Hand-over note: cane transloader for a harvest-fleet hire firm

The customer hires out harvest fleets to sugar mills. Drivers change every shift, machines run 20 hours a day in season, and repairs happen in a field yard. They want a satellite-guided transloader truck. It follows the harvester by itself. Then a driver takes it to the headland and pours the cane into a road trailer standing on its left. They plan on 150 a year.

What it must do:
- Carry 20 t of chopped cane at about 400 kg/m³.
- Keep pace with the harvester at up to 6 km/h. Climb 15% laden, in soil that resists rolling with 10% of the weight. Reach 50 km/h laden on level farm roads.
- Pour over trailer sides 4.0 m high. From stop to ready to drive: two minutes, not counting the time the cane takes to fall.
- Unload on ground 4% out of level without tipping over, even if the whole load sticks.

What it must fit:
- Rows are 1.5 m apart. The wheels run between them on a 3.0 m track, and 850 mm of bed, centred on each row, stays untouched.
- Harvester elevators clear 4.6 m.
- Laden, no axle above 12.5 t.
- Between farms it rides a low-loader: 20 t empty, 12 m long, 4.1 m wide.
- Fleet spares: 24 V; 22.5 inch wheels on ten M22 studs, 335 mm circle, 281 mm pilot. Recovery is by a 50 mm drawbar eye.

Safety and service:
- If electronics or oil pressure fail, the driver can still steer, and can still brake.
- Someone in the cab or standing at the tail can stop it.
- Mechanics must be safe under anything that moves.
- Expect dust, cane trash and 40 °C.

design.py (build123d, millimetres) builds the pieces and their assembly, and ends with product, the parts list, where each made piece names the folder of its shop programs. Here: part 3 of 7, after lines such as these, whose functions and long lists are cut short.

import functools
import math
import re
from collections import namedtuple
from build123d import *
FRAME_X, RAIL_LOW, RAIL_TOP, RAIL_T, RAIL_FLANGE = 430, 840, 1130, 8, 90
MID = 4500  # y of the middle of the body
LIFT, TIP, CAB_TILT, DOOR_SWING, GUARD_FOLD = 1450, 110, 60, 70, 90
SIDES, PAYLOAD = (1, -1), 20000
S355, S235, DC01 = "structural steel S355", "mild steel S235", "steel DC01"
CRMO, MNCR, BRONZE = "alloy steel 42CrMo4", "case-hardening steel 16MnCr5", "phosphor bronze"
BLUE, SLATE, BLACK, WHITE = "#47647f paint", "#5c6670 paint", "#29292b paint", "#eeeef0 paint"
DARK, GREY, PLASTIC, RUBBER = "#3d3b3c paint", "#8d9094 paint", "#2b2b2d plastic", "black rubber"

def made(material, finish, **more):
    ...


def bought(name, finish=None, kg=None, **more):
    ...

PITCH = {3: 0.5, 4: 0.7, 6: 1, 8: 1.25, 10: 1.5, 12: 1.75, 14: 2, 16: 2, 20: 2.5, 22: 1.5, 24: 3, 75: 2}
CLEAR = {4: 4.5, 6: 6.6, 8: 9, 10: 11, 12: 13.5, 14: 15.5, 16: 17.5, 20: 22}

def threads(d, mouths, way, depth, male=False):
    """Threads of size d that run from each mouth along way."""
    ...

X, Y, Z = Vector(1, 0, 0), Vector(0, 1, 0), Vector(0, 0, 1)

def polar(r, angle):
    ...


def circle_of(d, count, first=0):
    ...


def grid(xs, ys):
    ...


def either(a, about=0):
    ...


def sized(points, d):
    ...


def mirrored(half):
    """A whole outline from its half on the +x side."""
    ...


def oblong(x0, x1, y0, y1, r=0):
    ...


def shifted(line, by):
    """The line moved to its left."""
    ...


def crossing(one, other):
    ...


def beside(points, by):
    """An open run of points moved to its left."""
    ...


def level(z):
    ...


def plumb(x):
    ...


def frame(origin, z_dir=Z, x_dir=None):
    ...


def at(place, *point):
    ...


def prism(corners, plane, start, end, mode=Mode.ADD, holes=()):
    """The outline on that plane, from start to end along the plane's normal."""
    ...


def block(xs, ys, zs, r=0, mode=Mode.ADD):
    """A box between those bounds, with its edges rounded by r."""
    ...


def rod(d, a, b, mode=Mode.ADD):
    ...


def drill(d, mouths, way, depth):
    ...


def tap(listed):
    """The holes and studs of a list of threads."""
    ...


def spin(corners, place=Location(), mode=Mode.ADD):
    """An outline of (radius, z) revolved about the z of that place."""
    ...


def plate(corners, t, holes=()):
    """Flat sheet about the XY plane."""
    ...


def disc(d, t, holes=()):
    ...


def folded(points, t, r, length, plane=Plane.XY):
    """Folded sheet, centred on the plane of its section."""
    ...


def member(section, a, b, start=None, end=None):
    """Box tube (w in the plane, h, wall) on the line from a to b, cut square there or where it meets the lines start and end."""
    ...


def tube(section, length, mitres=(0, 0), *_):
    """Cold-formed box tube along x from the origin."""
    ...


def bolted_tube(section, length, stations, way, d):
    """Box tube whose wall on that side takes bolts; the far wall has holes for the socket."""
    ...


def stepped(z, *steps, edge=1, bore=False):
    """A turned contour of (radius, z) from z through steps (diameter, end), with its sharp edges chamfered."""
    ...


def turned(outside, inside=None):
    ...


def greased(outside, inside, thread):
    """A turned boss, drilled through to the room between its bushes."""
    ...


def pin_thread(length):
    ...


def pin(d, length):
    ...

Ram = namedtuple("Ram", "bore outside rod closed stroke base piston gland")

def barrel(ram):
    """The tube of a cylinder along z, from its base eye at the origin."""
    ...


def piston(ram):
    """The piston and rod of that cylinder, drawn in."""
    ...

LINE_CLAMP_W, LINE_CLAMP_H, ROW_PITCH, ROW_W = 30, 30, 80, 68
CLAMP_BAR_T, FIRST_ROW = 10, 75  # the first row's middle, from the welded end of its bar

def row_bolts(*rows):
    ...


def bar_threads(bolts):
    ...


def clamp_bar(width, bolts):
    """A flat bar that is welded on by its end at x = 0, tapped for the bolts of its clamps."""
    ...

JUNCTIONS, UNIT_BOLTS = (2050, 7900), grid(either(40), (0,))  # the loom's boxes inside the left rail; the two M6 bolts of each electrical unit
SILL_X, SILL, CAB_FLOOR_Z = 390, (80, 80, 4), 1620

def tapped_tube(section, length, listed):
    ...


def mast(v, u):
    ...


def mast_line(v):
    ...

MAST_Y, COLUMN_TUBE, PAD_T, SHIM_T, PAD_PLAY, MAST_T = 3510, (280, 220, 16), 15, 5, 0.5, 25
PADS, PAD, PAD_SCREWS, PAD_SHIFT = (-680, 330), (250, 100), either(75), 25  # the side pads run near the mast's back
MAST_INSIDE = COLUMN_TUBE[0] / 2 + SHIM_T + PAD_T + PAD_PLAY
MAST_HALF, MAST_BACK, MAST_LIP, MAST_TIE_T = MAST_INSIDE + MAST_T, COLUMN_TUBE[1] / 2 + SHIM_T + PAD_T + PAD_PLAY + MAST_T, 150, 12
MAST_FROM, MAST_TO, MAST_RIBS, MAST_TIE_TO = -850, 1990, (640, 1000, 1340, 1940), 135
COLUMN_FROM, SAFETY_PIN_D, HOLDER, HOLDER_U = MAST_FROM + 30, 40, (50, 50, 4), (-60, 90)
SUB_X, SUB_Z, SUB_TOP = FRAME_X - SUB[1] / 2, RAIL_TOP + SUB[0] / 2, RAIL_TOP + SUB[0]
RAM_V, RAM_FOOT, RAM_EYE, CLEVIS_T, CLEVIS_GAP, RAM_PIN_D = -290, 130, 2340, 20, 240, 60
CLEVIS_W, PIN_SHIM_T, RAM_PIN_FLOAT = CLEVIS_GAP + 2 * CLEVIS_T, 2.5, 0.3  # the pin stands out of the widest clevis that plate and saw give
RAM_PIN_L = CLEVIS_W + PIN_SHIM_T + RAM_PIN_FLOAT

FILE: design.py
@made(S355, BLUE)
def make_mast_eye():
    """The body is slung by these eyes."""
    corners = [(-MAST_INSIDE, -38), (-60, -38), (-110, 115, 40), (-215, 115, 40), (-215, 25, 20), (-MAST_INSIDE, 2)]
    return plate([(v, MAST_TO + u, *r) for v, u, *r in corners], 12, [(-168, MAST_TO + 65, 36)])


@made(S355, BLUE)
def make_mast_tie():
    """Closes the channel to a box where it meets the outrigger"""
    return plate(oblong(-MAST_INSIDE, MAST_INSIDE, MAST_FROM + 10, MAST_TIE_TO), MAST_TIE_T)


@made(S355, BLUE)
def make_pin_holder():
    return tube(HOLDER, HOLDER_U[1] - HOLDER_U[0])


@bought("hitch pin 40 x 390 with ball lock: the safety pin for work under the raised bin", "zinc steel", 4)
def make_safety_pin():
    return turned(stepped(-390, (SAFETY_PIN_D, 0), (48, 8), (24, 40), (44, 55), edge=2))


@made(S355, BLUE)
def make_mast_rib():
    """A stiffener across the back of the mast."""
    v, y = MAST_INSIDE, -MAST_BACK
    return plate(mirrored([(v, y), (v, y - 20), (v - 25, y - 45)]), 10)


# A tipping cylinder's lines climb the mast behind the lift cylinder, turn over, and hang in a loop that rolls as the carriage rises; their fixed end is above the middle of the lift
HOSE_ARM_Y, RISER_U, HOSE_ARM_U, LOOP_ROW, LOOP_SPARE = -100, 800, 1600, 355, 80  # LOOP_SPARE stays straight under the lower clamp


@made(S355, BLUE, threads=bar_threads(row_bolts(FIRST_ROW)))
def make_riser_bar():
    return clamp_bar(40, row_bolts(FIRST_ROW))


@made(S355, BLUE, threads=bar_threads(row_bolts(FIRST_ROW, LOOP_ROW)))
def make_mast_hose_arm():
    return clamp_bar(80, row_bolts(FIRST_ROW, LOOP_ROW))


@made(S355, BLUE)
def make_mast_gusset():
    corners = [(FRAME_X + 30, RAIL_TOP), (FRAME_X + 30, RAIL_TOP - 25), crossing(mast_line(-MAST_HALF), level(880)), crossing(mast_line(-MAST_HALF), level(RAIL_TOP))]
    return plate(corners, 12)


@made(S355, BLUE)
def make_lift_foot():
    """It is also the knee between mast and outrigger, on which it runs out to a soft toe"""
    x, z = mast(RAM_V, RAM_FOOT)
    toe = x - 260
    corners = [(toe, SUB_TOP), crossing(mast_line(-MAST_HALF), level(SUB_TOP)), mast(-MAST_HALF, 300), (x - 60, z + 68, 60), (x - 180, SUB_TOP + 30, 120), (toe, SUB_TOP + 8)]
    return plate(corners, CLEVIS_T, [(x, z, RAM_PIN_D + 0.25)])


# A stabiliser leg on each mast leads the raised load straight into the ground, 400 outside the wheels' line; stowed, it hides between the tyres
LEG_X, LEG_LEAN, LEG_REACH = 1900, 22, 500  # where the foot lands, and its way down to level ground
LEG_RAM, LEG_BOX, LEG_SLEEVE, LEG_FOOT, LEG_CHEEK_T = 130, (150, 200), (110, 850), (240, 300, 20), 12
LEG = Pos(LEG_X, 0) * Rot(0, 0, LEG_LEAN) * Pos(0, LEG_REACH)  # in a plane across the truck, from the stowed foot's sole up the leg
UP_LEG, OUT_OF_LEG = (Vector(a, 0, b) for a, b in (polar(1, 90 + LEG_LEAN), polar(1, LEG_LEAN)))
LEG_BOLTS = grid(either(42), (190, 440, 690))
LEG_THREADS = [t for s in SIDES for t in threads(20, [(x, s * LEG_BOX[1] / 2, z) for x, z in LEG_BOLTS], -s * Y, 30)]
STABILISER = "stabiliser leg: hydraulic cylinder 110/80 x 580, 180 bar, in a square sleeve, with foot, pilot-operated check valve, and switches 24 V for stowed and loaded"


def leg(x, u):
    return tuple(at(LEG, x, u))[:2]


@made(S355, BLUE)
def make_leg_cheek():
    corners = [mast(MAST_HALF, MAST_FROM + 50), (*leg(85, 130), 30), (*leg(85, 760), 30), mast(MAST_HALF, -90)]
    return plate(corners, LEG_CHEEK_T, sized([leg(*p) for p in LEG_BOLTS], CLEAR[20]))


@bought(STABILISER, BLACK, 48, threads=LEG_THREADS)
def make_leg_sleeve():
    (w, d), (low, top) = LEG_BOX, LEG_SLEEVE
    with BuildPart() as part:
        prism(oblong(*either(w / 2), *either(d / 2), 12), Plane.XY, low, top)
        prism(oblong(*either(LEG_RAM / 2 + 0.2), *either(LEG_RAM / 2 + 0.2), 10), Plane.XY, low, top - 20, Mode.SUBTRACT)
        block((w / 2, w / 2 + 35), either(45), (top - 85, top - 15))  # check valve and switches
        tap(LEG_THREADS)
    return part.part


@bought(STABILISER, DARK, 52)
def make_leg_ram():
    w, d, t = LEG_FOOT
    half, sole = LEG_RAM / 2, Plane.XY.rotated((0, LEG_LEAN, 0))
    with BuildPart() as part:
        prism(oblong(-half, half, -half, half, 10), Plane.XY, -50, LEG_SLEEVE[1] - 20.2)
        prism(oblong(-w, w, -d, d), sole, -100, t / 2, Mode.SUBTRACT)
        prism(oblong(*either(w / 2), *either(d / 2), 30), sole, 0, t)
    return part.part


# The side frame between the masts
SIDE_RAIL, SIDE_POST, SIDE_RAILS, SIDE_HALF = (100, 80, 4), (60, 60, 4), (720, 1350, 1930), 3700
SIDE_V, SIDE_POSTS = MAST_HALF + SIDE_RAIL[1] / 2, [MID + k * 1320 for k in range(-2, 3)]
SIDE_GAPS = [(a + SIDE_RAIL[0] / 2, b - SIDE_RAIL[0] / 2) for a, b in zip(SIDE_RAILS, SIDE_RAILS[1:])]
BRACE = (MID - MAST_Y - 60, 60), (SIDE_POSTS[0] - 90, SIDE_GAPS[0][1])
UPPER_BRACE = member(SIDE_POST, *BRACE, *map(level, SIDE_GAPS[0]))
LOWER_BRACE = member(SIDE_POST, *BRACE, end=level(SIDE_RAILS[0] - SIDE_RAIL[0] / 2))


@made(S355, SLATE)
def make_side_rail():
    return tube(SIDE_RAIL, SIDE_HALF)


@made(S355, SLATE)
def make_lower_side_post():
    return tube(SIDE_POST, SIDE_GAPS[0][1] - SIDE_GAPS[0][0])


@made(S355, SLATE)
def make_upper_side_post():
    return tube(SIDE_POST, SIDE_GAPS[1][1] - SIDE_GAPS[1][0])


@made(S355, SLATE)
def make_upper_side_brace():
    return tube(*UPPER_BRACE)


@made(S355, SLATE)
def make_lower_side_brace():
    return tube(*LOWER_BRACE)


# ---------------------------------------------------------------- lift carriage
COLUMN_TO, CAP_T, PIVOT_U, PIVOT_D, PIVOT_BOSS_D = 2000, 25, 2135, 120, 170
LOW_TUBE, TOP_TUBE, LOW_U, TOP_U = (160, 160, 8), (200, 160, 8), 330, 1560
TIP_BEAM, CARRIAGE_HALF, STRUT = (350, 250, 16), MAST_Y - COLUMN_TUBE[1] / 2, (100, 80, 4)
STRUT_GAP, STRUTS = (LOW_U + LOW_TUBE[0] / 2, TOP_U - TOP_TUBE[0] / 2), [MID + k * 1400 for k in range(-2, 3)]
DIAGONAL = member(STRUT, (140, STRUT_GAP[1]), (1240, STRUT_GAP[0]), level(STRUT_GAP[1]), level(STRUT_GAP[0]))
TIP_Y, TIP_FOOT_V, TIP_LEVER, TIP_START = 3214, -260, 600, 48  # tipping cylinders
LOW_HALF, TIP_BEAM_FROM = TIP_Y - CLEVIS_GAP / 2 - CLEVIS_T, TIP_Y - CLEVIS_GAP / 2
PIVOT, TIP_FOOT = mast(0, PIVOT_U), mast(TIP_FOOT_V, LOW_U)
LEVER_ANGLE = math.degrees(math.atan2(PIVOT[1] - TIP_FOOT[1], PIVOT[0] - TIP_FOOT[0])) - TIP_START
LEVER = Pos(*PIVOT) * Rot(0, 0, LEVER_ANGLE)
TIP_EYE = tuple(at(LEVER, -TIP_LEVER, 0))[:2]
LIFT_RAM = Ram(125, 150, 80, RAM_EYE - RAM_FOOT, LIFT, 100, 90, 110)
TIP_RAM = Ram(180, 210, 100, 1485, 920, 100, 90, 110)
LIFT_CYLINDER = "lift cylinder 125/80 x 1450, 180 bar, with counterbalance valve, stroke transducer and end switches 24 V"
TIP_CYLINDER = "tipping cylinder 180/100 x 920, 180 bar, with counterbalance valve, tapped lug, stroke and pressure transducers and end switches 24 V"
SENSOR_HEAD = 240, 30  # on a barrel: how far along it, and how high
BARREL_LUG, TIP_PORTS = frame((-220, LINE_CLAMP_H / 2, 550), -Y, -X), (680, 720)  # the seat of a tipping barrel's hose clamp, and how far along it the hoses end
BARREL_THREADS = threads(6, [at(BARREL_LUG, *p) for p in row_bolts(0)], Y, CLAMP_BAR_T)
# Each pad's face on the column (whose axis is x): its middle and the way outward
PAD_FACES = [(Vector(u - COLUMN_FROM, 0, PAD_SHIFT * abs(way.Y)) + way * depth / 2, way) for u in PADS for way, depth in ((Y, COLUMN_TUBE[0]), (-Y, COLUMN_TUBE[0]), (Z, COLUMN_TUBE[1]))]
COLUMN_THREADS = [t for spot, way in PAD_FACES for t in threads(10, [spot + X * d for d in PAD_SCREWS], -way, COLUMN_TUBE[2])]


@made(S355, BLUE, threads=COLUMN_THREADS)
def make_lift_column():
    return tapped_tube(COLUMN_TUBE, COLUMN_TO - COLUMN_FROM, COLUMN_THREADS)


PAD_OUTLINE = oblong(*either(PAD[0] / 2), *either(PAD[1] / 2), 15)
PAD_SINK = 26  # the screw's head lies under the sliding face


@made("acetal (POM)", "#d9d5c5 plastic")
def make_wear_pad():
    with BuildPart() as part:
        add(plate(PAD_OUTLINE, PAD_T, sized(grid(PAD_SCREWS, (0,)), CLEAR[10])))
        for x in PAD_SCREWS:
            spin([(0, 0), (PAD_SINK / 2, 0), (0, -PAD_SINK / 2)], Pos(x, 0, PAD_T / 2), Mode.SUBTRACT)
    return part.part


@made(S235, "zinc steel")
def make_pad_shim():
    """A pack of 1 mm leaves, made up from 1 to 9 thick to suit the masts as welded, and again as the pads wear; its slots let it slide out. It is drawn as one piece"""
    w, h, slot = PAD[0] / 2, PAD[1] / 2, CLEAR[10] / 2
    slots = [corner for x in PAD_SCREWS for corner in ((x - slot, -h), (x - slot, slot, 5), (x + slot, slot, 5), (x + slot, -h))]
    return plate([(-w, -h, 15), *slots, (w, -h, 15), (w, h, 15), (-w, h, 15)], SHIM_T)


@made(S355, BLUE)
def make_column_cap():
    return plate(oblong(*either(COLUMN_TUBE[0] / 2 + 8), *either(CLEVIS_GAP / 2 + CLEVIS_T), 8), CAP_T)


@made(S355, BLUE)
def make_head_plate():
    """Takes the bin's pivot, and the lift cylinder's eye on an arm."""
    seat, v = COLUMN_TO + CAP_T, COLUMN_TUBE[0] / 2
    corners = [(-v, seat), (v, seat), (v, RAM_EYE + 10, 70), (-40, RAM_EYE + 62, 150), (RAM_V - 66, RAM_EYE + 62, 58), (RAM_V - 66, RAM_EYE - 62, 58), (-v - 30, RAM_EYE - 120, 80)]
    return plate(corners, CLEVIS_T, [(0, PIVOT_U, PIVOT_BOSS_D + 0.4), (RAM_V, RAM_EYE, RAM_PIN_D + 0.25)])


HEAD_WEB_V, HEAD_WEB_H = -118, 195


@made(S355, BLUE)
def make_head_web():
    """Ties the head plates together over the column's wall, against the overhang of the bin's pivot"""
    return plate(oblong(*either(CLEVIS_GAP / 2), 0, HEAD_WEB_H), CLEVIS_T)


@made(S355, SLATE)
def make_lower_carriage_tube():
    return tube(LOW_TUBE, LOW_HALF)


@made(S355, SLATE)
def make_upper_carriage_tube():
    return tube(TOP_TUBE, CARRIAGE_HALF)


@made(S355, SLATE)
def make_carriage_strut():
    return tube(STRUT, STRUT_GAP[1] - STRUT_GAP[0])


@made(S355, SLATE)
def make_carriage_diagonal():
    return tube(*DIAGONAL)


@made(S355, BLUE)
def make_tip_beam():
    """Takes the tipping cylinder's push and its twist into the column."""
    return tube(TIP_BEAM, CARRIAGE_HALF - TIP_BEAM_FROM)


def tip_foot(*window):
    half = TIP_BEAM[0] / 2 + 35
    corners = mirrored([(half, 160, 50), (half, -140, 80), (66, TIP_FOOT_V - 58, 50)])
    return plate([(v, u, r) for u, v, r in corners], CLEVIS_T, [*window, (TIP_FOOT_V, 0, RAM_PIN_D + 0.25)])


@made(S355, BLUE)
def make_inner_tip_foot():
    return tip_foot()


@made(S355, BLUE)
def make_outer_tip_foot():
    u, v = (size / 2 + 0.05 for size in TIP_BEAM[:2])
    return tip_foot(oblong(-v, v, -u, u, 2 * TIP_BEAM[2]))


def cross_eye(z):
    """A greased cross tube that fills the clevis."""
    half = CLEVIS_GAP / 2 - 0.5
    rod(108, (0, -half, z), (0, half, z))
    drill(RAM_PIN_D + 0.05, [(0, -half, z)], Y, 2 * half)


def eye_barrel(ram):
    with BuildPart() as part:
        barrel(ram)
        rod(ram.rod, (0, 0, 0), (0, 0, ram.base * 0.6))
        block((-ram.outside / 2 - SENSOR_HEAD[1], 6 - ram.outside / 2), either(20), either(25, SENSOR_HEAD[0]))
        cross_eye(0)
    return part.part


def eye_rod(ram):
    with BuildPart() as part:
        piston(ram)
        rod(ram.rod - 10, (0, 0, ram.closed - 60), (0, 0, ram.closed))
        cross_eye(ram.closed)
    return part.part


@bought(LIFT_CYLINDER, "#3b4550 paint", 105)
def make_lift_barrel():
    return eye_barrel(LIFT_RAM)


@bought(LIFT_CYLINDER, "chrome", 95)
def make_lift_rod():
    return eye_rod(LIFT_RAM)


@bought(TIP_CYLINDER, "#3b4550 paint", 135, threads=BARREL_THREADS)
def make_tip_barrel():
    x, y, z = BARREL_LUG.position
    with BuildPart() as part:
        add(eye_barrel(TIP_RAM))
        block((x - ROW_PITCH / 2 - 15, 6 - TIP_RAM.outside / 2), (y, y + CLAMP_BAR_T), either(20, z))
        tap(BARREL_THREADS)
    return part.part

@bought(TIP_CYLINDER, "chrome", 105)
def make_tip_rod():
    return eye_rod(TIP_RAM)


@made(CRMO, "steel", threads=pin_thread(RAM_PIN_L))
def make_cylinder_pin():
    return pin(RAM_PIN_D, RAM_PIN_L)


@bought("pack of shim rings DIN 988 60 x 75, 2.5 thick", "steel", 0.03, material=DC01)
def make_pin_shim():
    """Made up from 0 to 5 thick to suit the clevis as welded, it leaves the pin its float when the end washer is tight. It is drawn as one ring"""
    return turned(*([(d / 2, z) for z in (0, PIN_SHIM_T)] for d in (75, RAM_PIN_D + 0.2)))


# ---------------------------------------------------------------- bin: sections are in the truck's x and z
END_WALL_Y, END_WALL_T, SHEET_T = TIP_Y - CLEVIS_GAP / 2 - CLEVIS_T, 10, 4  # END_WALL_Y: its outer face, from the middle
BIN_HALF, END_Y = END_WALL_Y - END_WALL_T, 3720  # half the inside length; the end frames
FLOOR_Z, RIM_Z, BELT_Z, CREST_Z = 1500, 3700, 3265, 4080
RIGHT_X, RIM_RIGHT_X, RIM_LEFT_X, BAY_X = -1720, -1500, 1880, 790
RIM, RIB, LIGHT, SILL_TUBE, BEARER = (80, 80, 5), (80, 60, 4), (60, 60, 4), (100, 80, 5), (100, 60, 5)
RIM_LOW, RIM_TOP, RIGHT_IN, RIM_HALF_L = RIM_Z - RIM[0] / 2, RIM_Z + RIM[0] / 2, RIGHT_X + RIM[1] / 2, END_Y + LIGHT[1] / 2
FLOOR_LOW, END_IN = FLOOR_Z - SHEET_T, END_Y - LIGHT[1] / 2
HEEL, SHELF, KNEE = (850, FLOOR_Z + SHEET_T / 2), mast(-240, 1700), mast(110, 2060)
LIP = crossing(mast_line(110), level(RIM_LOW - 0.4))
WALL = [(HEEL[0] - 90, HEEL[1]), HEEL, SHELF, KNEE, LIP]
BEARERS = [MID + k * 600 for k in range(-5, 6)]
BAND_RIBS = [MID + k * 660 for k in (-4, -2, -1, 0, 2, 4)]
RIGHT_POSTS = [MID + k * END_Y / 3 for k in range(-3, 4)]
WALL_BACK, LIGHT_BACK = beside(WALL, -(SHEET_T + RIB[0]) / 2), beside(WALL, -(SHEET_T + LIGHT[0]) / 2)
WALL_RIB = member(RIB, WALL_BACK[1], WALL_BACK[2], level(FLOOR_LOW), shifted((SHELF, WALL_BACK[2]), -5))
SHELF_RIB = member(LIGHT, LIGHT_BACK[2], LIGHT_BACK[3], shifted((SHELF, LIGHT_BACK[2]), 5), (KNEE, LIGHT_BACK[3]))
BAND_RIB = member(LIGHT, LIGHT_BACK[3], LIGHT_BACK[4], (KNEE, LIGHT_BACK[3]), level(RIM_LOW))
BEARER_L, FLOOR_EDGE = HEEL[0] + 92 - RIGHT_IN, HEEL[0] - 5
FLARE = (RIGHT_X, BELT_Z + RIM[0] / 2), (RIM_RIGHT_X, RIM_LOW)
FLARE_POST = member(LIGHT, *FLARE, level(FLARE[0][1]), level(RIM_LOW))
BAY = (RIGHT_IN, 1535), (BAY_X, 2740)  # the sloping floor of the bays that reach out past the masts
END_POST_X, CREST_POSTS = -435, (-1137, -435, BAY_X)  # the rear end frame repeats the front one
BAY_RAIL = member(LIGHT, *BAY, plumb(RIGHT_IN), plumb(BAY_X - LIGHT[0] / 2))
BAY_POST = member(LIGHT, (BAY_X, BAY[1][1] - 60), (BAY_X, RIM_LOW))
END_POST = member(LIGHT, (END_POST_X, 0), (END_POST_X, RIM_LOW), shifted(BAY, LIGHT[0] / 2))
END_RIM = member(RIB, (RIM_RIGHT_X + RIM[1] / 2, RIM_Z), (RIM_LEFT_X - RIM[1] / 2, RIM_Z))
RIGHT_BELT = member(LIGHT, (RIGHT_IN, BELT_Z), (END_POST_X - LIGHT[0] / 2, BELT_Z))
LEFT_BELT = member(LIGHT, (END_POST_X + LIGHT[0] / 2, BELT_Z), (BAY_X - LIGHT[0] / 2, BELT_Z))
END_BRACE = member(LIGHT, (-1150, 1850), (RIGHT_IN, 2600), shifted(BAY, LIGHT[0] / 2), plumb(RIGHT_IN))
CREST_ENDS = CREST_POSTS[0] - LIGHT[0] / 2, CREST_POSTS[-1] + LIGHT[0] / 2
CREST_RAIL = member(LIGHT, *[(x, CREST_Z) for x in CREST_ENDS])
CREST_FEET = -1400, 1230
RIGHT_CREST = member(LIGHT, (CREST_FEET[0], RIM_TOP), (CREST_ENDS[0], CREST_Z - 22), level(RIM_TOP), plumb(CREST_ENDS[0]))
LEFT_CREST = member(LIGHT, (CREST_FEET[1], RIM_TOP), (CREST_ENDS[1], CREST_Z - 8), level(RIM_TOP), plumb(CREST_ENDS[1]))
END_BEAM = member((160, 80, 8), (-1150, FLOOR_Z), (1700, 3400), level(FLOOR_Z))  # it runs on behind the lever to the pivot
# The right side is a truss that stands on the end walls; its sizes run along the truck from the middle of the body
TRUSS = level(FLOOR_Z), level(BELT_Z - RIM[0] / 2)
SIDE_DIAGONAL = member(LIGHT, (70, FLOOR_Z), (END_Y / 3 - 70, TRUSS[1][0][1]), *TRUSS)
SIDE_STRUT = member(LIGHT, (BIN_HALF, FLOOR_Z), (2 * END_Y / 3 + 70, TRUSS[1][0][1]), *TRUSS)
CELL, STRAND, MESH_T = (140, 84), 12, 3


@made(S355, SLATE)
def make_floor_bearer():
    return tube(BEARER, BEARER_L)


@made(S355, SLATE)
def make_bin_floor():
    return plate(oblong(RIGHT_IN, FLOOR_EDGE, *either(BIN_HALF / 2)), SHEET_T)


@made(S355, SLATE)
def make_bin_wall():
    """The pouring side: foot flange, wall, shelf and top band in one fold."""
    return folded(WALL, SHEET_T, 8, BIN_HALF)


@made(S355, SLATE)
def make_band_end():
    return folded([KNEE, LIP], SHEET_T, 0, CLEVIS_GAP + 2 * CLEVIS_T)


@made(S355, SLATE)
def make_wall_rib():
    return tube(*WALL_RIB)


@made(S355, SLATE)
def make_shelf_rib():
    return tube(*SHELF_RIB)


@made(S355, SLATE)
def make_band_rib():
    return tube(*BAND_RIB)


@made(S355, SLATE)
def make_rim_rail():
    return tube(RIM, RIM_HALF_L)


@made(S355, SLATE)
def make_bin_sill():
    return tube(SILL_TUBE, RIM_HALF_L)


@made(S355, SLATE)
def make_right_post():
    return tube(RIB, BELT_Z - RIM[0] / 2 - FLOOR_Z)


@made(S355, SLATE)
def make_flare_post():
    return tube(*FLARE_POST)


FLARE_SHEET = [crossing(shifted(FLARE, -(LIGHT[0] + SHEET_T) / 2), level(z)) for z in (FLARE[0][1] + 5, RIM_LOW - 5)]


@made(S355, SLATE)
def make_flare_sheet():
    return folded(FLARE_SHEET, SHEET_T, 0, END_IN - 4)


@made(S355, BLUE)
def make_end_wall():
    bay = beside([*BAY, (BAY_X, RIM_LOW)], 12)
    low = FLOOR_Z - SILL_TUBE[0]
    corners = [(RIGHT_IN + 8, FLOOR_Z), (RIGHT_IN, FLOOR_Z), (RIGHT_IN, low), crossing((HEEL, SHELF), level(low)), (*SHELF, 700), KNEE, LIP, (bay[2][0], LIP[1]), (*bay[1], 400), crossing(bay[:2], plumb(RIGHT_IN + 8))]
    return plate(corners, END_WALL_T, [(*TIP_EYE, 84)])


@made(S355, BLUE)
def make_end_beam():
    return tube(*END_BEAM)


@made(S355, BLUE)
def make_bay_sheet():
    return folded([crossing(BAY, plumb(RIGHT_IN + 10)), BAY[1], (BAY_X, RIM_LOW - 1)], SHEET_T, 8, END_IN - END_WALL_Y)


@made(S355, SLATE)
def make_side_diagonal():
    return tube(*SIDE_DIAGONAL)


@made(S355, SLATE)
def make_side_strut():
    return tube(*SIDE_STRUT)


@made(S355, BLUE)
def make_bay_rail():
    return tube(*BAY_RAIL)


@made(S355, BLUE)
def make_bay_post():
    return tube(*BAY_POST)


@made(S355, BLUE)
def make_end_post():
    return tube(*END_POST)


@made(S355, BLUE)
def make_end_rim():
    return tube(*END_RIM)


@made(S355, BLUE)
def make_right_belt():
    return tube(*RIGHT_BELT)


@made(S355, BLUE)
def make_left_belt():
    return tube(*LEFT_BELT)


@made(S355, BLUE)
def make_end_brace():
    return tube(*END_BRACE)


@made(S355, BLUE)
def make_crest_rail():
    return tube(*CREST_RAIL)


@made(S355, BLUE)
def make_right_crest():
    return tube(*RIGHT_CREST)


@made(S355, BLUE)
def make_left_crest():
    return tube(*LEFT_CREST)


@made(S355, BLUE)
def make_crest_post():
    return tube(LIGHT, CREST_Z - LIGHT[0] / 2 - RIM_TOP)


@made(S355, BLUE)
def make_crest_sheet():
    return plate([(CREST_FEET[0] - 10, RIM_TOP - 20), (CREST_FEET[1] + 20, RIM_TOP - 20), (CREST_ENDS[1] - 8, CREST_Z), (CREST_ENDS[0] + 15, CREST_Z)], 2)


def mesh(corners):
    """Expanded metal cut to a convex outline that runs anticlockwise."""
    points = [Vector(*c) for c in corners]
    inside = lambda p: all((b - a).normalized().cross(p - a).Z > STRAND for a, b in zip(points, points[1:] + points[:1]))
    keep = 1 - STRAND * math.hypot(*CELL) / (CELL[0] * CELL[1])
    diamond = [Vector(a * CELL[0] / 2, b * CELL[1] / 2) * keep for a, b in ((1, 0), (0, 1), (-1, 0), (0, -1))]
    spots = [points[0] + Vector(i * CELL[0] / 2, j * CELL[1] / 2) for i in range(40) for j in range(60) if (i + j) % 2 == 0]
    holes = [Wire.make_polygon([s + d for d in diamond]) for s in spots if all(inside(s + d) for d in diamond)]
    with BuildPart() as part:
        extrude(Face(Wire.make_polygon(points), holes).moved(Pos(0, 0, -MESH_T / 2)), MESH_T, dir=Z, clean=False)
    return part.part


@bought("expanded steel mesh, cut to 1226 x 1755", SLATE, 17, material=S235)
def make_side_mesh():
    return mesh([c[:2] for c in oblong(*either(END_IN / 6 - 2), FLOOR_Z + 5, BELT_Z - 5)])


@bought("expanded steel mesh, cut to the end frame", BLUE, 30, material=S235)
def make_end_mesh():
    low, flare, left, right = shifted(BAY, 6), shifted(FLARE_SHEET, -6), plumb(BAY_X - 6), plumb(RIGHT_IN + 6)
    return mesh([crossing(right, low), crossing(low, left), crossing(left, level(RIM_Z)), crossing(level(RIM_Z), flare), crossing(flare, right)])


# Each pivot is a spherical plain bearing in the plane of its tipping cylinder, so that bin and carriage needn't be bored in line; z runs outward from the end wall
PIVOT_BEARING, BALL_BORE, BALL_SPHERE, BALL_W, RACE_D, RACE_W = "spherical plain bearing GE 90 ES-2RS, 90 x 130 x 60", 90, 115, 60, 130, 50
SLEEVE_D, BALL_AT = 165, TIP_Y - END_WALL_Y
SLEEVE_L = 2 * BALL_AT + 4
SLEEVE_OUTSIDE = stepped(0, (SLEEVE_D, SLEEVE_L))
SLEEVE_INSIDE = stepped(0, (118, BALL_AT - RACE_W / 2), (RACE_D - 0.04, BALL_AT + RACE_W / 2 + 5), (RACE_D + 3, SLEEVE_L), bore=True)
PIVOT_BOSS_FROM, PIVOT_BOSS_TO = SLEEVE_L + 8, MAST_Y + CLEVIS_GAP / 2 + CLEVIS_T + 10 - END_WALL_Y
PIVOT_BOSS_OUTSIDE, PIVOT_BOSS_INSIDE = stepped(PIVOT_BOSS_FROM, (PIVOT_BOSS_D, PIVOT_BOSS_TO)), stepped(PIVOT_BOSS_FROM, (PIVOT_D, PIVOT_BOSS_TO), bore=True)
PIVOT_SHIM_T, PIVOT_FLANGE_T, PIVOT_BOLTS = 4, 12, circle_of(145, 6)
PIVOT_FLANGE = PIVOT_BOSS_TO + PIVOT_SHIM_T
PIVOT_PIN = stepped(BALL_AT - BALL_W / 2 - 8, (BALL_BORE - 0.03, BALL_AT + BALL_W / 2), (PIVOT_D - 0.15, PIVOT_FLANGE), (PIVOT_BOSS_D - 2, PIVOT_FLANGE + PIVOT_FLANGE_T), edge=1.5)
PIVOT_THREADS, PIVOT_DRILL = threads(10, [(x, y, PIVOT_BOSS_TO) for x, y in PIVOT_BOLTS], -Z, 22), 30
CHEEK_SPACER, PIVOT_GREASE = (260, 120, 12), threads(6, [(SLEEVE_D / 2, 0, BALL_AT)], -X, 10)


@made(S355, BLUE)
def make_bin_cheek():
    """The lever between the bin's pivot and the tipping cylinder's eye."""
    corners = [(98, -106, 92), (98, 230, 90), (120 - TIP_LEVER, 230, 90), (-TIP_LEVER - 75, 70, 60), (-TIP_LEVER - 75, -75, 68)]
    return plate(corners, CLEVIS_T, [(0, 0, SLEEVE_D + 0.4), (-TIP_LEVER, 0, RAM_PIN_D + 0.25)])


@made(S355, BLUE)
def make_cheek_spacer():
    return tube(CHEEK_SPACER, CLEVIS_GAP)


@made(S355, BLUE, threads=PIVOT_GREASE)
def make_pivot_sleeve():
    return greased(SLEEVE_OUTSIDE, SLEEVE_INSIDE, PIVOT_GREASE)


@bought(PIVOT_BEARING, "steel", 1.4, material="bearing steel 100Cr6")
def make_pivot_race():
    with BuildPart() as part:
        Cylinder(RACE_D / 2, RACE_W)
        Sphere(BALL_SPHERE / 2 + 0.04, mode=Mode.SUBTRACT)
    return part.part


@bought(PIVOT_BEARING, "steel", 1.3, material="bearing steel 100Cr6")
def make_pivot_ball():
    with BuildPart() as part:
        Sphere(BALL_SPHERE / 2)
        Cylinder(BALL_SPHERE, BALL_W, mode=Mode.INTERSECT)
        drill(BALL_BORE, [(0, 0, -BALL_W)], Z, 2 * BALL_W)
    return part.part


@made(S355, BLUE, threads=PIVOT_THREADS)
def make_pivot_boss():
    """Welded through both head plates, it holds the pin over its whole length."""
    with BuildPart() as part:
        add(turned(PIVOT_BOSS_OUTSIDE, PIVOT_BOSS_INSIDE))
        tap(PIVOT_THREADS)
        drill(10 - PITCH[10], [t["from"] for t in PIVOT_THREADS], -Z, PIVOT_DRILL)
    return part.part


@made(S235, "zinc steel")
def make_pivot_shim():
    """Chosen from 0 to 8 thick, it sets the bin's end play between the two pins' shoulders."""
    return disc(PIVOT_BOSS_D - 2, PIVOT_SHIM_T, [(0, 0, PIVOT_D + 1), *sized(PIVOT_BOLTS, CLEAR[10])])


@made(CRMO, "steel")
def make_pivot_pin():
    """Its bolted flange keeps it from turning; the start of a rated tip bends it with 45 kNm, or 265 MPa."""
    with BuildPart() as part:
        add(turned(PIVOT_PIN))
        spin([(0, 0), (4, 0), (0, 7)], Pos(0, 0, PIVOT_PIN[0][1]), Mode.SUBTRACT)  # centre hole
        drill(CLEAR[10], [(x, y, PIVOT_FLANGE) for x, y in PIVOT_BOLTS], Z, PIVOT_FLANGE_T)
    return part.part


REST_T = FLOOR_LOW - BEARER[0] - SUB_TOP


@bought("rubber rest pad 160 x 60 x 16", RUBBER, 0.2, material="rubber NR")
def make_rest_pad():
    return plate(oblong(-30, 30, -80, 80, 8), REST_T)


# ---------------------------------------------------------------- oil tank, valves and tail
TANK_Y, TANK_HALF, TANK_DEPTH, TANK_LOW, TANK_TOP, TANK_T = 8540, 550, 380, 1720, 2280, 3
TANK_LEG, VALVE_BOLTS, REAR_STOP = (100, 80, 4), grid(either(150), (1480, 1620)), (-255, 1635)
FILTER_X, FILTER_BOLTS, LID_T, COCK_AT = 330, circle_of(130, 2), 10, (-200, -70)
FLAP_ARM, FLAP_Y, FLAP_Z, FLAP_T = (80, 60, 4), 8260, 1190, 8
FLAP_X, FLAP_LOW, FLAP_BOLTS = (1130, 1690), 380, (1200, 1410, 1620)
LAMP_X, LAMP_Z, REAR_BAR_Z, BAR_HANGER_X = 920, 930, FLAP_LOW + 50, 560


@made(S235, BLACK)
def make_tank_shell():
    """One wall and half of the bottom; one half's port feeds the pump, and the other's drains the tank."""
    y, z = (TANK_DEPTH - TANK_T) / 2, TANK_LOW + TANK_T / 2
    with BuildPart() as part:
        add(folded([(-y, TANK_TOP), (-y, z), (0, z)], TANK_T, 10, 2 * TANK_HALF, Plane.YZ))
        drill(38, [(*COCK_AT, TANK_LOW)], Z, TANK_T)
    return part.part


COCK_L = 110


@bought("weld-on ball cock G1 1/2", BLACK, 1.6, material=S235)
def make_tank_cock():
    with BuildPart() as part:
        add(turned(stepped(-COCK_L, (48, -85), (72, -25), (56, -8), (80, 0)), [(19, -COCK_L), (19, 0)]))
        block((30, 52), either(7), (-62, -48))
        block((46, 52), either(9), (-COCK_L - 30, -48))
    return part.part


def tank_end(holes=()):
    y = TANK_DEPTH / 2 + 5
    return plate([(-y, TANK_LOW - 5, 15), (y, TANK_LOW - 5, 15), (y, TANK_TOP), (-y, TANK_TOP)], TANK_T, holes)


@made(S235, BLACK)
def make_tank_end():
    return tank_end()


GAUGE_AT, GAUGE_STUDS = (130, 2150), grid((0,), either(63.5))
GAUGE_THREADS = threads(12, [(*p, 0) for p in GAUGE_STUDS], -Z, 22, male=True)


@made(S235, BLACK)
def make_gauge_end():
    return tank_end([(GAUGE_AT[0] + y, GAUGE_AT[1] + z, 12.5) for y, z in GAUGE_STUDS])


@bought("oil level gauge, 127 between its hollow M12 studs, with seals", "#e6e4e2 plastic", 0.2, threads=GAUGE_THREADS)
def make_level_gauge():
    with BuildPart() as part:
        prism(oblong(-20, 20, -85, 85, 16), Plane.XY, 0, 28)
        prism(oblong(-9, 9, -45, 45, 6), Plane.XY, 24, 28, Mode.SUBTRACT)
        tap(GAUGE_THREADS)
    return part.part


LID_THREADS = threads(10, [(FILTER_X + x, y, LID_T / 2) for x, y in FILTER_BOLTS], -Z, LID_T)


@made(S235, BLACK, threads=LID_THREADS)
def make_tank_lid():
    holes = [(FILTER_X, 0, 90), *[(FILTER_X + x, y, 10) for x, y in FILTER_BOLTS]]
    return plate(oblong(*either(TANK_HALF + 10), *either(TANK_DEPTH / 2 + 10), 10), LID_T, holes)


@made(S235, BLACK)
def make_tank_hood():
    """The filter is filled and changed through the hole in its top."""
    y, z = 10 - TANK_DEPTH / 2, TANK_TOP + 225
    with BuildPart() as part:
        add(folded([(y, TANK_TOP + LID_T), (y, z), (-y, z)], TANK_T, 10, 2 * TANK_HALF, Plane.YZ))
        drill(180, [(FILTER_X, 0, z - TANK_T)], Z, 2 * TANK_T)
    return part.part


@bought("return filter 160 l/min with filler, dipstick and breather", "aluminium", 3)
def make_oil_filter():
    with BuildPart() as part:
        spin([(0, -260), (44, -260), (44, 0), (80, 0), (80, 10), (50, 10), (50, 85), (30, 100), (0, 100)])
        drill(CLEAR[10], [(x, y, 0) for x, y in FILTER_BOLTS], Z, 10)
    return part.part


@made(S355, BLACK)
def make_tank_leg():
    return tube(TANK_LEG, TANK_LOW - SUB_TOP)


@made(S355, BLACK)
def make_valve_plate():
    return plate(oblong(*either(SUB_X), 1430, 1680, 10), 8, sized(VALVE_BOLTS, CLEAR[10]) + [(REAR_STOP[0] + x, REAR_STOP[1], CLEAR[6]) for x, _ in UNIT_BOLTS])


VALVE_THREADS = threads(10, [(x, 0, z) for x, z in VALVE_BOLTS], Y, 25)


@bought("valve block 110 l/min, G3/4: relief 180 bar, three proportional spools with 24 V 1.2 A solenoids, flow dividers, terminal box with interlock relays", "#55585b paint", 36, threads=VALVE_THREADS)
def make_valve_block():
    with BuildPart() as part:
        block(either(190), (0, 110), (1460, 1640))
        for x in (-110, 0, 110):
            rod(50, (x, 60, 1395), (x, 60, 1700))
            rod(34, (x, 110, 1590), (x, 135, 1590))
            rod(34, (x, 110, 1510), (x, 135, 1510))
        tap(VALVE_THREADS)
    return part.part


@made(S355, BLACK)
def make_flap_arm():
    return bolted_tube(FLAP_ARM, FLAP_X[1] - FRAME_X, [x - FRAME_X for x in FLAP_BOLTS], -Z, 10)


@made(S355, BLACK)
def make_bar_hanger():
    return tube(FLAP_ARM, FLAP_Z - REAR_BAR_Z - FLAP_ARM[0])


@made(S355, "#c8302c paint")
def make_rear_bar():
    return bolted_tube(FLAP_ARM, 2 * FLAP_X[1], [FLAP_X[1] + s * x for s in SIDES for x in FLAP_BOLTS], -Z, 10)


@made("rubber NR", RUBBER)
def make_mudflap():
    holes = [(x - sum(FLAP_X) / 2, z, CLEAR[10]) for x in FLAP_BOLTS for z in (FLAP_Z, REAR_BAR_Z)]
    return plate(oblong(*either((FLAP_X[1] - FLAP_X[0]) / 2), FLAP_LOW, FLAP_Z + 45, 15), FLAP_T, holes)


@made(S235, BLACK)
def make_flap_strip():
    return plate(oblong(*either((FLAP_X[1] - FLAP_X[0]) / 2), -45, 45, 8), 4, [(x - sum(FLAP_X) / 2, 0, CLEAR[10]) for x in FLAP_BOLTS])


TAIL_THREADS = threads(6, [(x, 0, 0) for x in either(110)], Z, 16)


@made(S235, BLACK)
def make_lamp_plate():
    return plate(oblong(-170, 170, -80, FLAP_Z - LAMP_Z + 20, 15), 4, [*[(*t["from"][:2], CLEAR[6]) for t in TAIL_THREADS], (0, 0, 20)])


@bought("tail lamp cluster 24 V 10 W", "#c2261f plastic", 1.2, threads=TAIL_THREADS)
def make_tail_lamp():
    with BuildPart() as part:
        prism(oblong(-180, 180, -65, 65, 18), Plane.XY, 0, 70)
        tap(TAIL_THREADS)
    return part.part


SWITCH_Y, SWITCH_Z, SWITCH_THREAD = BEARERS[-2], 1334, threads(10, [(0, 0, 0)], -Z, 10, male=True)


@made(S355, BLUE, threads=threads(10, [(0, SWITCH_Z, 6)], -Z, 12))
def make_switch_pad():
    return plate(oblong(-30, 30, SWITCH_Z - 60, SWITCH_Z + 20, 6), 12, [(0, SWITCH_Z, 10)])


@bought("inductive proximity switch 24 V, range 20 mm, reports the bin down", "#d8a021 plastic", 0.2, threads=SWITCH_THREAD)
def make_bin_switch():
    """It stays clear of the bearer when the laden bin sinks into its rest pads"""
    with BuildPart() as part:
        block(either(20), (-25, 52), (0, 40), 4)
        tap(SWITCH_THREAD)
    return part.part


# ---------------------------------------------------------------- cab
# The skins are the truck maker's series pressings: their dies serve all its trucks of this cab, not these 150 alone
# A plan is the cab's outline at one height: its front, half width and rear, and the radii of the front and rear corners and of the bowed front
Plan = namedtuple("Plan", "front half rear corner rear_corner bow")
WAIST, EAVE, BUMPER_PLAN = Plan(-1450, 1140, 470, 170, 130, 6500), Plan(-1335, 1080, 430, 170, 130, 6500), Plan(-1500, 1230, -700, 150, 130, 6500)
CAB_LOW, WAIST_Z, EAVE_Z, ROOF_Z, ROOF_ROUND, SKIN = 1220, 2100, 2880, 3110, 200, 1.5
CREASE = [(1650, 0), (1672, 7), (1694, 0)]
SHUT_LINE, DOOR_REAR, DOOR_GAP, ARCH_Z = [(-1150, WAIST_Z), (-1040, EAVE_Z)], 128, 6, 1600
ARCH = [(-610, CAB_LOW), (-430, 1490), (-130, ARCH_Z)]
SCREEN_LOW, SCREEN_TOP, SEAL_T, GLASS_T = 2005, 2810, 3, 5


def grown(plan, by):
    return Plan(plan.front - by, *(size + by for size in plan[1:]))


def plan_wire(plan, z):
    front, half, rear, r, rr, bow = plan
    angle = math.asin((half - r) / (bow - r))
    y = front + bow - (bow - r) * math.cos(angle)
    corner = lambda a: (half - r + r * math.sin(a), y - r * math.cos(a))
    side = [corner(angle), corner(angle / 2 + math.pi / 4), (half, y), (half, rear - rr), (half - rr + polar(rr, 45)[0], rear - rr + polar(rr, 45)[1]), (half - rr, rear)]
    a, b = ([Vector(s * x, y, z) for x, y in side] for s in SIDES)
    arc, line = Edge.make_three_point_arc, Edge.make_line
    return Wire([arc(b[0], (0, front, z), a[0]), arc(*a[:3]), line(a[2], a[3]), arc(*a[3:]), line(a[5], b[5]), arc(*b[:2:-1]), line(b[3], b[2]), arc(*b[2::-1])])


def wrap(plan, rows, by=0):
    """The solid that stands out of the plan by rows (z, out), moved outward by that much."""
    return Solid.make_loft([plan_wire(grown(plan, out), z) for z, out in beside(rows, by)], ruled=True)


@functools.cache
def walls(by=0):
    """The cab up to its eave, grown by that much; it runs on past both ends, so that panels are trimmed from it."""
    lower = [plan_wire(grown(WAIST, out + by), z) for z, out in [(CAB_LOW - 60, 0), *CREASE, (WAIST_Z, 0)]]
    past = Plan(*(b + (b - a) * 60 / (EAVE_Z - WAIST_Z) for a, b in zip(WAIST, EAVE)))
    return Solid.make_loft([*lower, plan_wire(grown(past, by), EAVE_Z + 60)], ruled=True)


@functools.cache
def dome(by=0):
    """The roof: its edge is a quarter ellipse all round."""
    wires = []
    for angle in (-4, 8, 20, 32, 44, 56, 68, 79, 88):
        c, s = polar(1, angle)
        inward = ROOF_ROUND * (1 - c) + 0.05 * (ROOF_Z - EAVE_Z) * s
        plan = grown(EAVE, by * c - inward)._replace(corner=EAVE.corner + by * c - 0.5 * inward, rear_corner=EAVE.rear_corner + by * c - 0.3 * inward)
        wires.append(plan_wire(plan, EAVE_Z + (ROOF_Z - EAVE_Z + by) * s / polar(1, 88)[1]))
    return Solid.make_loft(wires)


def layer(outer, inner, corners, plane, start, end, holes=()):
    """What lies between two solids inside an outline."""
    with BuildPart() as part:
        prism(corners, plane, start, end, holes=holes)
        add(outer, mode=Mode.INTERSECT)
        add(inner, mode=Mode.SUBTRACT)
    return part.part


def on_bow(plan, x, z, out=0):
    """A place on the bowed front, with z along its outward normal."""
    way = Vector(x, -math.sqrt(plan.bow ** 2 - x ** 2), 0) / plan.bow
    return frame(Vector(0, plan.front + plan.bow, z) + way * (plan.bow + out), way, Z.cross(way))


def pierce(holes):
    """Holes (place, d) along each place's z."""
    add([Solid.make_cylinder(d / 2, 30).moved(place * Pos(0, 0, -15)) for place, d in holes], mode=Mode.SUBTRACT)


PILOT, TRIM_HOLE = 3.6, 5.5  # for ST4.8 screws
SCREEN = mirrored([(1015, 2150, 60), (958, 2765, 70)])
AIR_WAY, HEADER = mirrored([(620, CAB_LOW - 10), (620, 1580, 30)]), oblong(*either(880), SCREEN[1][1], EAVE_Z)
WIPERS, WIPER_Z = (-620, 180), 2050
GRILLE_SCREWS, DEFLECTOR_SCREWS = [*grid(either(880), (1634,)), *grid(either(700), (1240,)), (0, 1634)], [(900, 1275), (965, 1535)]
HINGE_Z, HINGE_OUT = (1400, 1900), 14
HINGE_Y = SHUT_LINE[0][0] + DOOR_GAP / 2
FRONT_HOLES = [*[(on_bow(WAIST, *p), PILOT) for p in GRILLE_SCREWS + mirrored(DEFLECTOR_SCREWS)], *[(on_bow(WAIST, x, WIPER_Z), 20.5) for x in WIPERS]]


@made(DC01, WHITE)
def make_front_panel():
    with BuildPart() as part:
        add(layer(walls(), walls(-SKIN), [(-1600, CAB_LOW), (SHUT_LINE[0][0], CAB_LOW), *SHUT_LINE, (-1600, EAVE_Z)], Plane.YZ, -1300, 1300))
        for opening in (SCREEN, AIR_WAY, oblong(*either(HEADER[1][0] + 0.5), WAIST_Z + 300, ROOF_Z)):
            prism(opening, Plane.XZ, 1100, 1600, Mode.SUBTRACT)
        pierce(FRONT_HOLES)
    return part.part


@made(DC01, WHITE)
def make_screen_header():
    return layer(walls(), walls(-SKIN), HEADER, Plane.XZ, 1100, 1600)


REAR_WINDOW = mirrored([(800, 2300, 60), (780, 2720, 60)])


@made(DC01, WHITE)
def make_rear_panel():
    with BuildPart() as part:
        add(layer(walls(), walls(-SKIN), oblong(DOOR_REAR + DOOR_GAP, 600, ARCH_Z, EAVE_Z), Plane.YZ, -1300, 1300))
        prism(REAR_WINDOW, Plane.XZ, -600, -300, Mode.SUBTRACT)
    return part.part


ROOF_LAMPS, ANTENNAS = grid((-510, 0, 510), (-1020,)), grid(either(600), (-200,))
MARKER_AT, MARKER = (1040, -1040, 3010), (110, 46, 16)
ROOF_HOLES = [*[(Pos(x, y, ROOF_Z), CLEAR[12]) for x, y in ROOF_LAMPS + ANTENNAS], *[(frame((s * MARKER_AT[0], *MARKER_AT[1:]), (s * 0.85, 0, 0.5)), 12) for s in SIDES]]


CANT_W, CANT_T, SEAM = 55, 3, 0.06  # the frame between walls and roof, and the gap left at a trimmed edge


@made(S235, WHITE)
def make_cant_rail():
    with BuildPart() as part:
        extrude(Face(plan_wire(EAVE, 0), [plan_wire(grown(EAVE, -CANT_W), 0)]), CANT_T / 2, both=True)
    return part.part


ROOF_TUBE, ROOF_RAIL_X, ROOF_RAIL_Y = (50, 50, 3), 1035, (-1095, 235)  # the frame over the pillars


@made(S355, WHITE)
def make_roof_rail():
    return tube(ROOF_TUBE, ROOF_RAIL_Y[1] - ROOF_RAIL_Y[0])


@made(S355, WHITE)
def make_roof_bow():
    return tube(ROOF_TUBE, 2 * ROOF_RAIL_X - ROOF_TUBE[0])


@made(DC01, WHITE)
def make_roof():
    with BuildPart() as part:
        add(layer(dome(), dome(-SKIN), oblong(-1300, 1300, -1600, 600), Plane.XY, EAVE_Z + CANT_T + 2 * SEAM, ROOF_Z + 20))
        pierce(ROOF_HOLES)
    return part.part


DOOR_FRONT = [(y + DOOR_GAP, z) for y, z in SHUT_LINE]
DOOR = [(DOOR_FRONT[0][0], CAB_LOW, 20), (*ARCH[0], 20), (*ARCH[1], 350), (*ARCH[2], 350), (DOOR_REAR, ARCH_Z, 20), (DOOR_REAR, EAVE_Z - DOOR_GAP, 20),
        (*crossing(DOOR_FRONT, level(EAVE_Z - DOOR_GAP)), 20), DOOR_FRONT[0]]
HANDLE_AT, HANDLE_BOLTS = (-40, 1770), grid(either(70), (0,))
HANDLE_SCREWS = [(HANDLE_AT[0] + y, HANDLE_AT[1]) for y, _ in HANDLE_BOLTS]
LEAN = (WAIST.half - EAVE.half) / (EAVE_Z - WAIST_Z)


def door_window(by=0):
    return [(-1055 - by, 2150 - by, 30 + by), (-80 + by, 2250 - by, 60 + by), (-130 + by, 2785 + by, 80 + by), (-965 - by, 2785 + by, 40 + by)]


def on_door(side, y, z):
    """A place on a door's skin, with z outward and x to the rear."""
    lean = LEAN * (z > WAIST_Z)
    return frame((side * (WAIST.half - lean * (z - WAIST_Z)), y, z), (side, 0, lean), Y)


MIRROR_ROOTS = [(-1112, 2055), (-900, 2843)]


def door_holes(side):
    return [(on_door(side, *p), d) for spots, d in ((HANDLE_SCREWS, CLEAR[6]), ([HANDLE_AT], 26), (MIRROR_ROOTS, CLEAR[10])) for p in spots]


def door_skin(side):
    with BuildPart() as part:
        add(layer(walls(), walls(-SKIN), DOOR, Plane.YZ, side * 1000, side * 1300, [door_window()]))
        pierce(door_holes(side))
    return part.part


@made(DC01, WHITE)
def make_left_door():
    return door_skin(1)


@made(DC01, WHITE)
def make_right_door():
    return door_skin(-1)


# A tube frame inside each door carries the hinges, the window and the mirror
DOOR_TUBE, DOOR_FRAME_REAR, STILE_Y = (40, 30, 2), 80, MIRROR_ROOTS[0][0]
# The window's frame lies in the leaning plane of the skin; its sizes run along the truck, and up from the waist
SILL_U, HEAD_U = DOOR_TUBE[0] / 2 + 1, (MIRROR_ROOTS[1][1] - WAIST_Z) * math.hypot(1, LEAN)
WINDOW_CUTS = level(SILL_U + DOOR_TUBE[0] / 2), level(HEAD_U - DOOR_TUBE[0] / 2)
RAKE = (SHUT_LINE[1][0] - SHUT_LINE[0][0]) / (EAVE_Z - WAIST_Z)
WINDOW_SILL, WINDOW_HEAD_Y = member(DOOR_TUBE, (STILE_Y - 14, SILL_U), (DOOR_FRAME_REAR, SILL_U)), -1022
FRONT_STILE = member(DOOR_TUBE, (STILE_Y, 0), (STILE_Y + RAKE * HEAD_U, HEAD_U), *WINDOW_CUTS)
REAR_STILE = member(DOOR_TUBE, *[(DOOR_FRAME_REAR - DOOR_TUBE[0] / 2, u) for u in (0, HEAD_U)], *WINDOW_CUTS)
STILE_X, STILE_FROM = WAIST.half - SKIN - DOOR_TUBE[1] / 2, CAB_LOW + 40
HINGE_STILE = member((DOOR_TUBE[1], DOOR_TUBE[0], DOOR_TUBE[2]), (STILE_X, STILE_FROM), (STILE_X, WAIST_Z), end=shifted([(WAIST.half - SKIN + k, WAIST_Z + k * LEAN) for k in (0, 1)], 1))


@made(S235, GREY)
def make_hinge_stile():
    """The mirror's lower bolt goes through its outer wall."""
    with BuildPart() as part:
        add(tube(*HINGE_STILE))
        for d, way in ((CLEAR[10], -Y), (25, Y)):
            drill(d, [(MIRROR_ROOTS[0][1] - STILE_FROM, 0, 0)], way, DOOR_TUBE[0])
    return part.part


@made(S235, GREY)
def make_window_sill():
    return tube(*WINDOW_SILL)


@made(S235, GREY)
def make_front_stile():
    return tube(*FRONT_STILE)


@made(S235, GREY)
def make_rear_stile():
    return tube(*REAR_STILE)


@made(S235, GREY)
def make_window_head():
    return bolted_tube(DOOR_TUBE, DOOR_FRAME_REAR - WINDOW_HEAD_Y, [MIRROR_ROOTS[1][0] - WINDOW_HEAD_Y], Z, 10)


def door_seal(side):
    """It lines the opening behind the door's edge, and the shut door presses on it"""
    floor, pillar, top = CAB_FLOOR_Z + FLOOR_T, PILLAR_Y - PILLAR[1] / 2, EAVE_Z - 12
    front, back = SHUT_LINE[0][0] - 4.5, STILE_Y - DOOR_TUBE[0] / 2 - 2
    corners = [(front, HINGE_POST_Z[0]), (back, HINGE_POST_Z[0]), (back, WAIST_Z), (back + RAKE * (top - WAIST_Z), top), (pillar - 10, top), (pillar - 10, floor + 12),
               (STILE_NOTCH + 5, floor + 12), (STILE_NOTCH + 5, floor), (pillar, floor), (pillar, EAVE_Z), (front + RAKE * (EAVE_Z - WAIST_Z), EAVE_Z), (front, WAIST_Z)]
    return layer(walls(-SKIN), walls(-SKIN - 18), corners, Plane.YZ, side * 1000, side * 1300)


@bought("left door seal", RUBBER, 1.2, material="rubber EPDM")
def make_left_door_seal():
    return door_seal(1)


@bought("right door seal", RUBBER, 1.2, material="rubber EPDM")
def make_right_door_seal():
    return door_seal(-1)


DOOR_BOX = STILE_Y + DOOR_TUBE[0] / 2, -160
DOOR_BOX_Y, DOOR_BOX_L = sum(DOOR_BOX) / 2, DOOR_BOX[1] - DOOR_BOX[0]


@made(DC01, GREY)
def make_door_liner():
    """A hat section inside the door, from the hinge stile to the lock"""
    x = -SKIN / 2
    return folded([(x, 1700), (x, 1725), (-50, 1735), (-50, 2000), (x, 2010), (x, 2035)], SKIN, 3, DOOR_BOX_L, Plane.XZ)


def door_layer(side, outer, inner, by, holes=()):
    """The door windows are bonded in and don't wind down"""
    return layer(walls(outer), walls(inner), door_window(by), Plane.YZ, side * 1000, side * 1300, holes)


@bought("left door window seal", RUBBER, 0.8, material="rubber EPDM")
def make_left_window_seal():
    return door_layer(1, SEAL_T, 0, 32, [door_window()])


@bought("right door window seal", RUBBER, 0.8, material="rubber EPDM")
def make_right_window_seal():
    return door_layer(-1, SEAL_T, 0, 32, [door_window()])


@bought("left door glass, toughened", "clear", 7, material="glass")
def make_left_door_glass():
    return door_layer(1, SEAL_T + GLASS_T, SEAL_T, 12)


@bought("right door glass, toughened", "clear", 7, material="glass")
def make_right_door_glass():
    return door_layer(-1, SEAL_T + GLASS_T, SEAL_T, 12)


@bought("windscreen seal with cowl strip", RUBBER, 2.5, material="rubber EPDM")
def make_windscreen_seal():
    with BuildPart() as part:
        add(layer(walls(SEAL_T), walls(), mirrored([(1080, SCREEN_LOW, 40), (1020, SCREEN_TOP, 70)]), Plane.XZ, 1000, 1600, [SCREEN]))
        pierce(FRONT_HOLES[-2:])
    return part.part


@bought("laminated windscreen", "clear", 20, material="glass")
def make_windscreen():
    return layer(walls(SEAL_T + GLASS_T), walls(SEAL_T), mirrored([(1035, 2125, 70), (976, 2785, 80)]), Plane.XZ, 1000, 1600)


@bought("rear window, toughened", "clear", 9, material="glass")
def make_rear_window():
    return layer(walls(GLASS_T), walls(), mirrored([(825, 2275, 80), (805, 2745, 80)]), Plane.XZ, -600, -300)


WIPER_THREAD = threads(20, [(0, 0, -SEAL_T - 1)], -Z, 28, male=True)


@bought("wiper arm with blade on its spindle", PLASTIC, 0.9, threads=WIPER_THREAD)
def make_wiper():
    with BuildPart() as part:
        rod(36, (0, 0, 0), (0, 0, 34))
        rod(20, (0, 0, 0), (0, 0, -SEAL_T - 29))
        rod(14, (0, 0, 26), (430, 118, 20))
        block((90, 760), (112, 128), (4, 26))
    return part.part


@bought("direct-drive wiper motor 24 V 40 W", PLASTIC, 1.4, threads=threads(20, [(0, 0, 0)], Z, 32))
def make_wiper_motor():
    """Behind the front panel, on the wiper's spindle"""
    with BuildPart() as part:
        add(turned(stepped(0, (40, 20), (90, 80), edge=3)))
        drill(20, [(0, 0, 0)], Z, 32)
    return part.part


LAND = SKIN  # a trim panel's lands lie on the skin
BAR_OUT, BARS, SLOTS = 30, (1315, 1440, 1565), (1378, 1502)
GRILLE_ROWS = [(1160, LAND), (1256, LAND), *[(z + a, out) for z in BARS for a, out in ((-53, 10), (-18, BAR_OUT), (18, BAR_OUT), (53, 10))][1:-1], (1620, LAND), (1700, LAND)]
GRILLE = mirrored([(740, CAB_LOW + 2, 30), (895, 1570, 60), (990, 1590, 15), (990, 1648, 15)])
GRILLE_WINDOWS = [oblong(*either(140, x), z - 32, z + 32, 10) for x in range(-465, 466, 310) for z in SLOTS]

GRILLE_HOLES = [(on_bow(WAIST, *p), TRIM_HOLE) for p in GRILLE_SCREWS]


def trim_bodies(rows):
    return wrap(WAIST, rows), wrap(WAIST, [(rows[0][0] - 5, rows[0][1]), *rows[1:-1], (rows[-1][0] + 5, rows[-1][1])], -SKIN)


def trim(rows, corners, windows=(), holes=()):
    """A pressed panel on the front."""
    with BuildPart() as part:
        add(layer(*trim_bodies(rows), corners, Plane.XZ, 1180, 1700, windows))
        pierce(holes)
    return part.part


@made(DC01, "#2f2e2f paint")
def make_grille():
    return trim(GRILLE_ROWS, GRILLE, GRILLE_WINDOWS, GRILLE_HOLES)


DEFLECTOR_ROWS = [(1200, LAND), (1295, LAND), (1330, 22), (1470, 26), (1515, LAND), (1620, LAND)]
DEFLECTOR = [(775, 1255, 12), (992, 1255, 30), (992, 1560, 20), (912, 1560, 20)]


def deflector_holes(side):
    return [(on_bow(WAIST, side * x, z), TRIM_HOLE) for x, z in DEFLECTOR_SCREWS]


@made(DC01, "#b4b2b4 paint")
def make_left_deflector():
    return trim(DEFLECTOR_ROWS, DEFLECTOR, holes=deflector_holes(1))
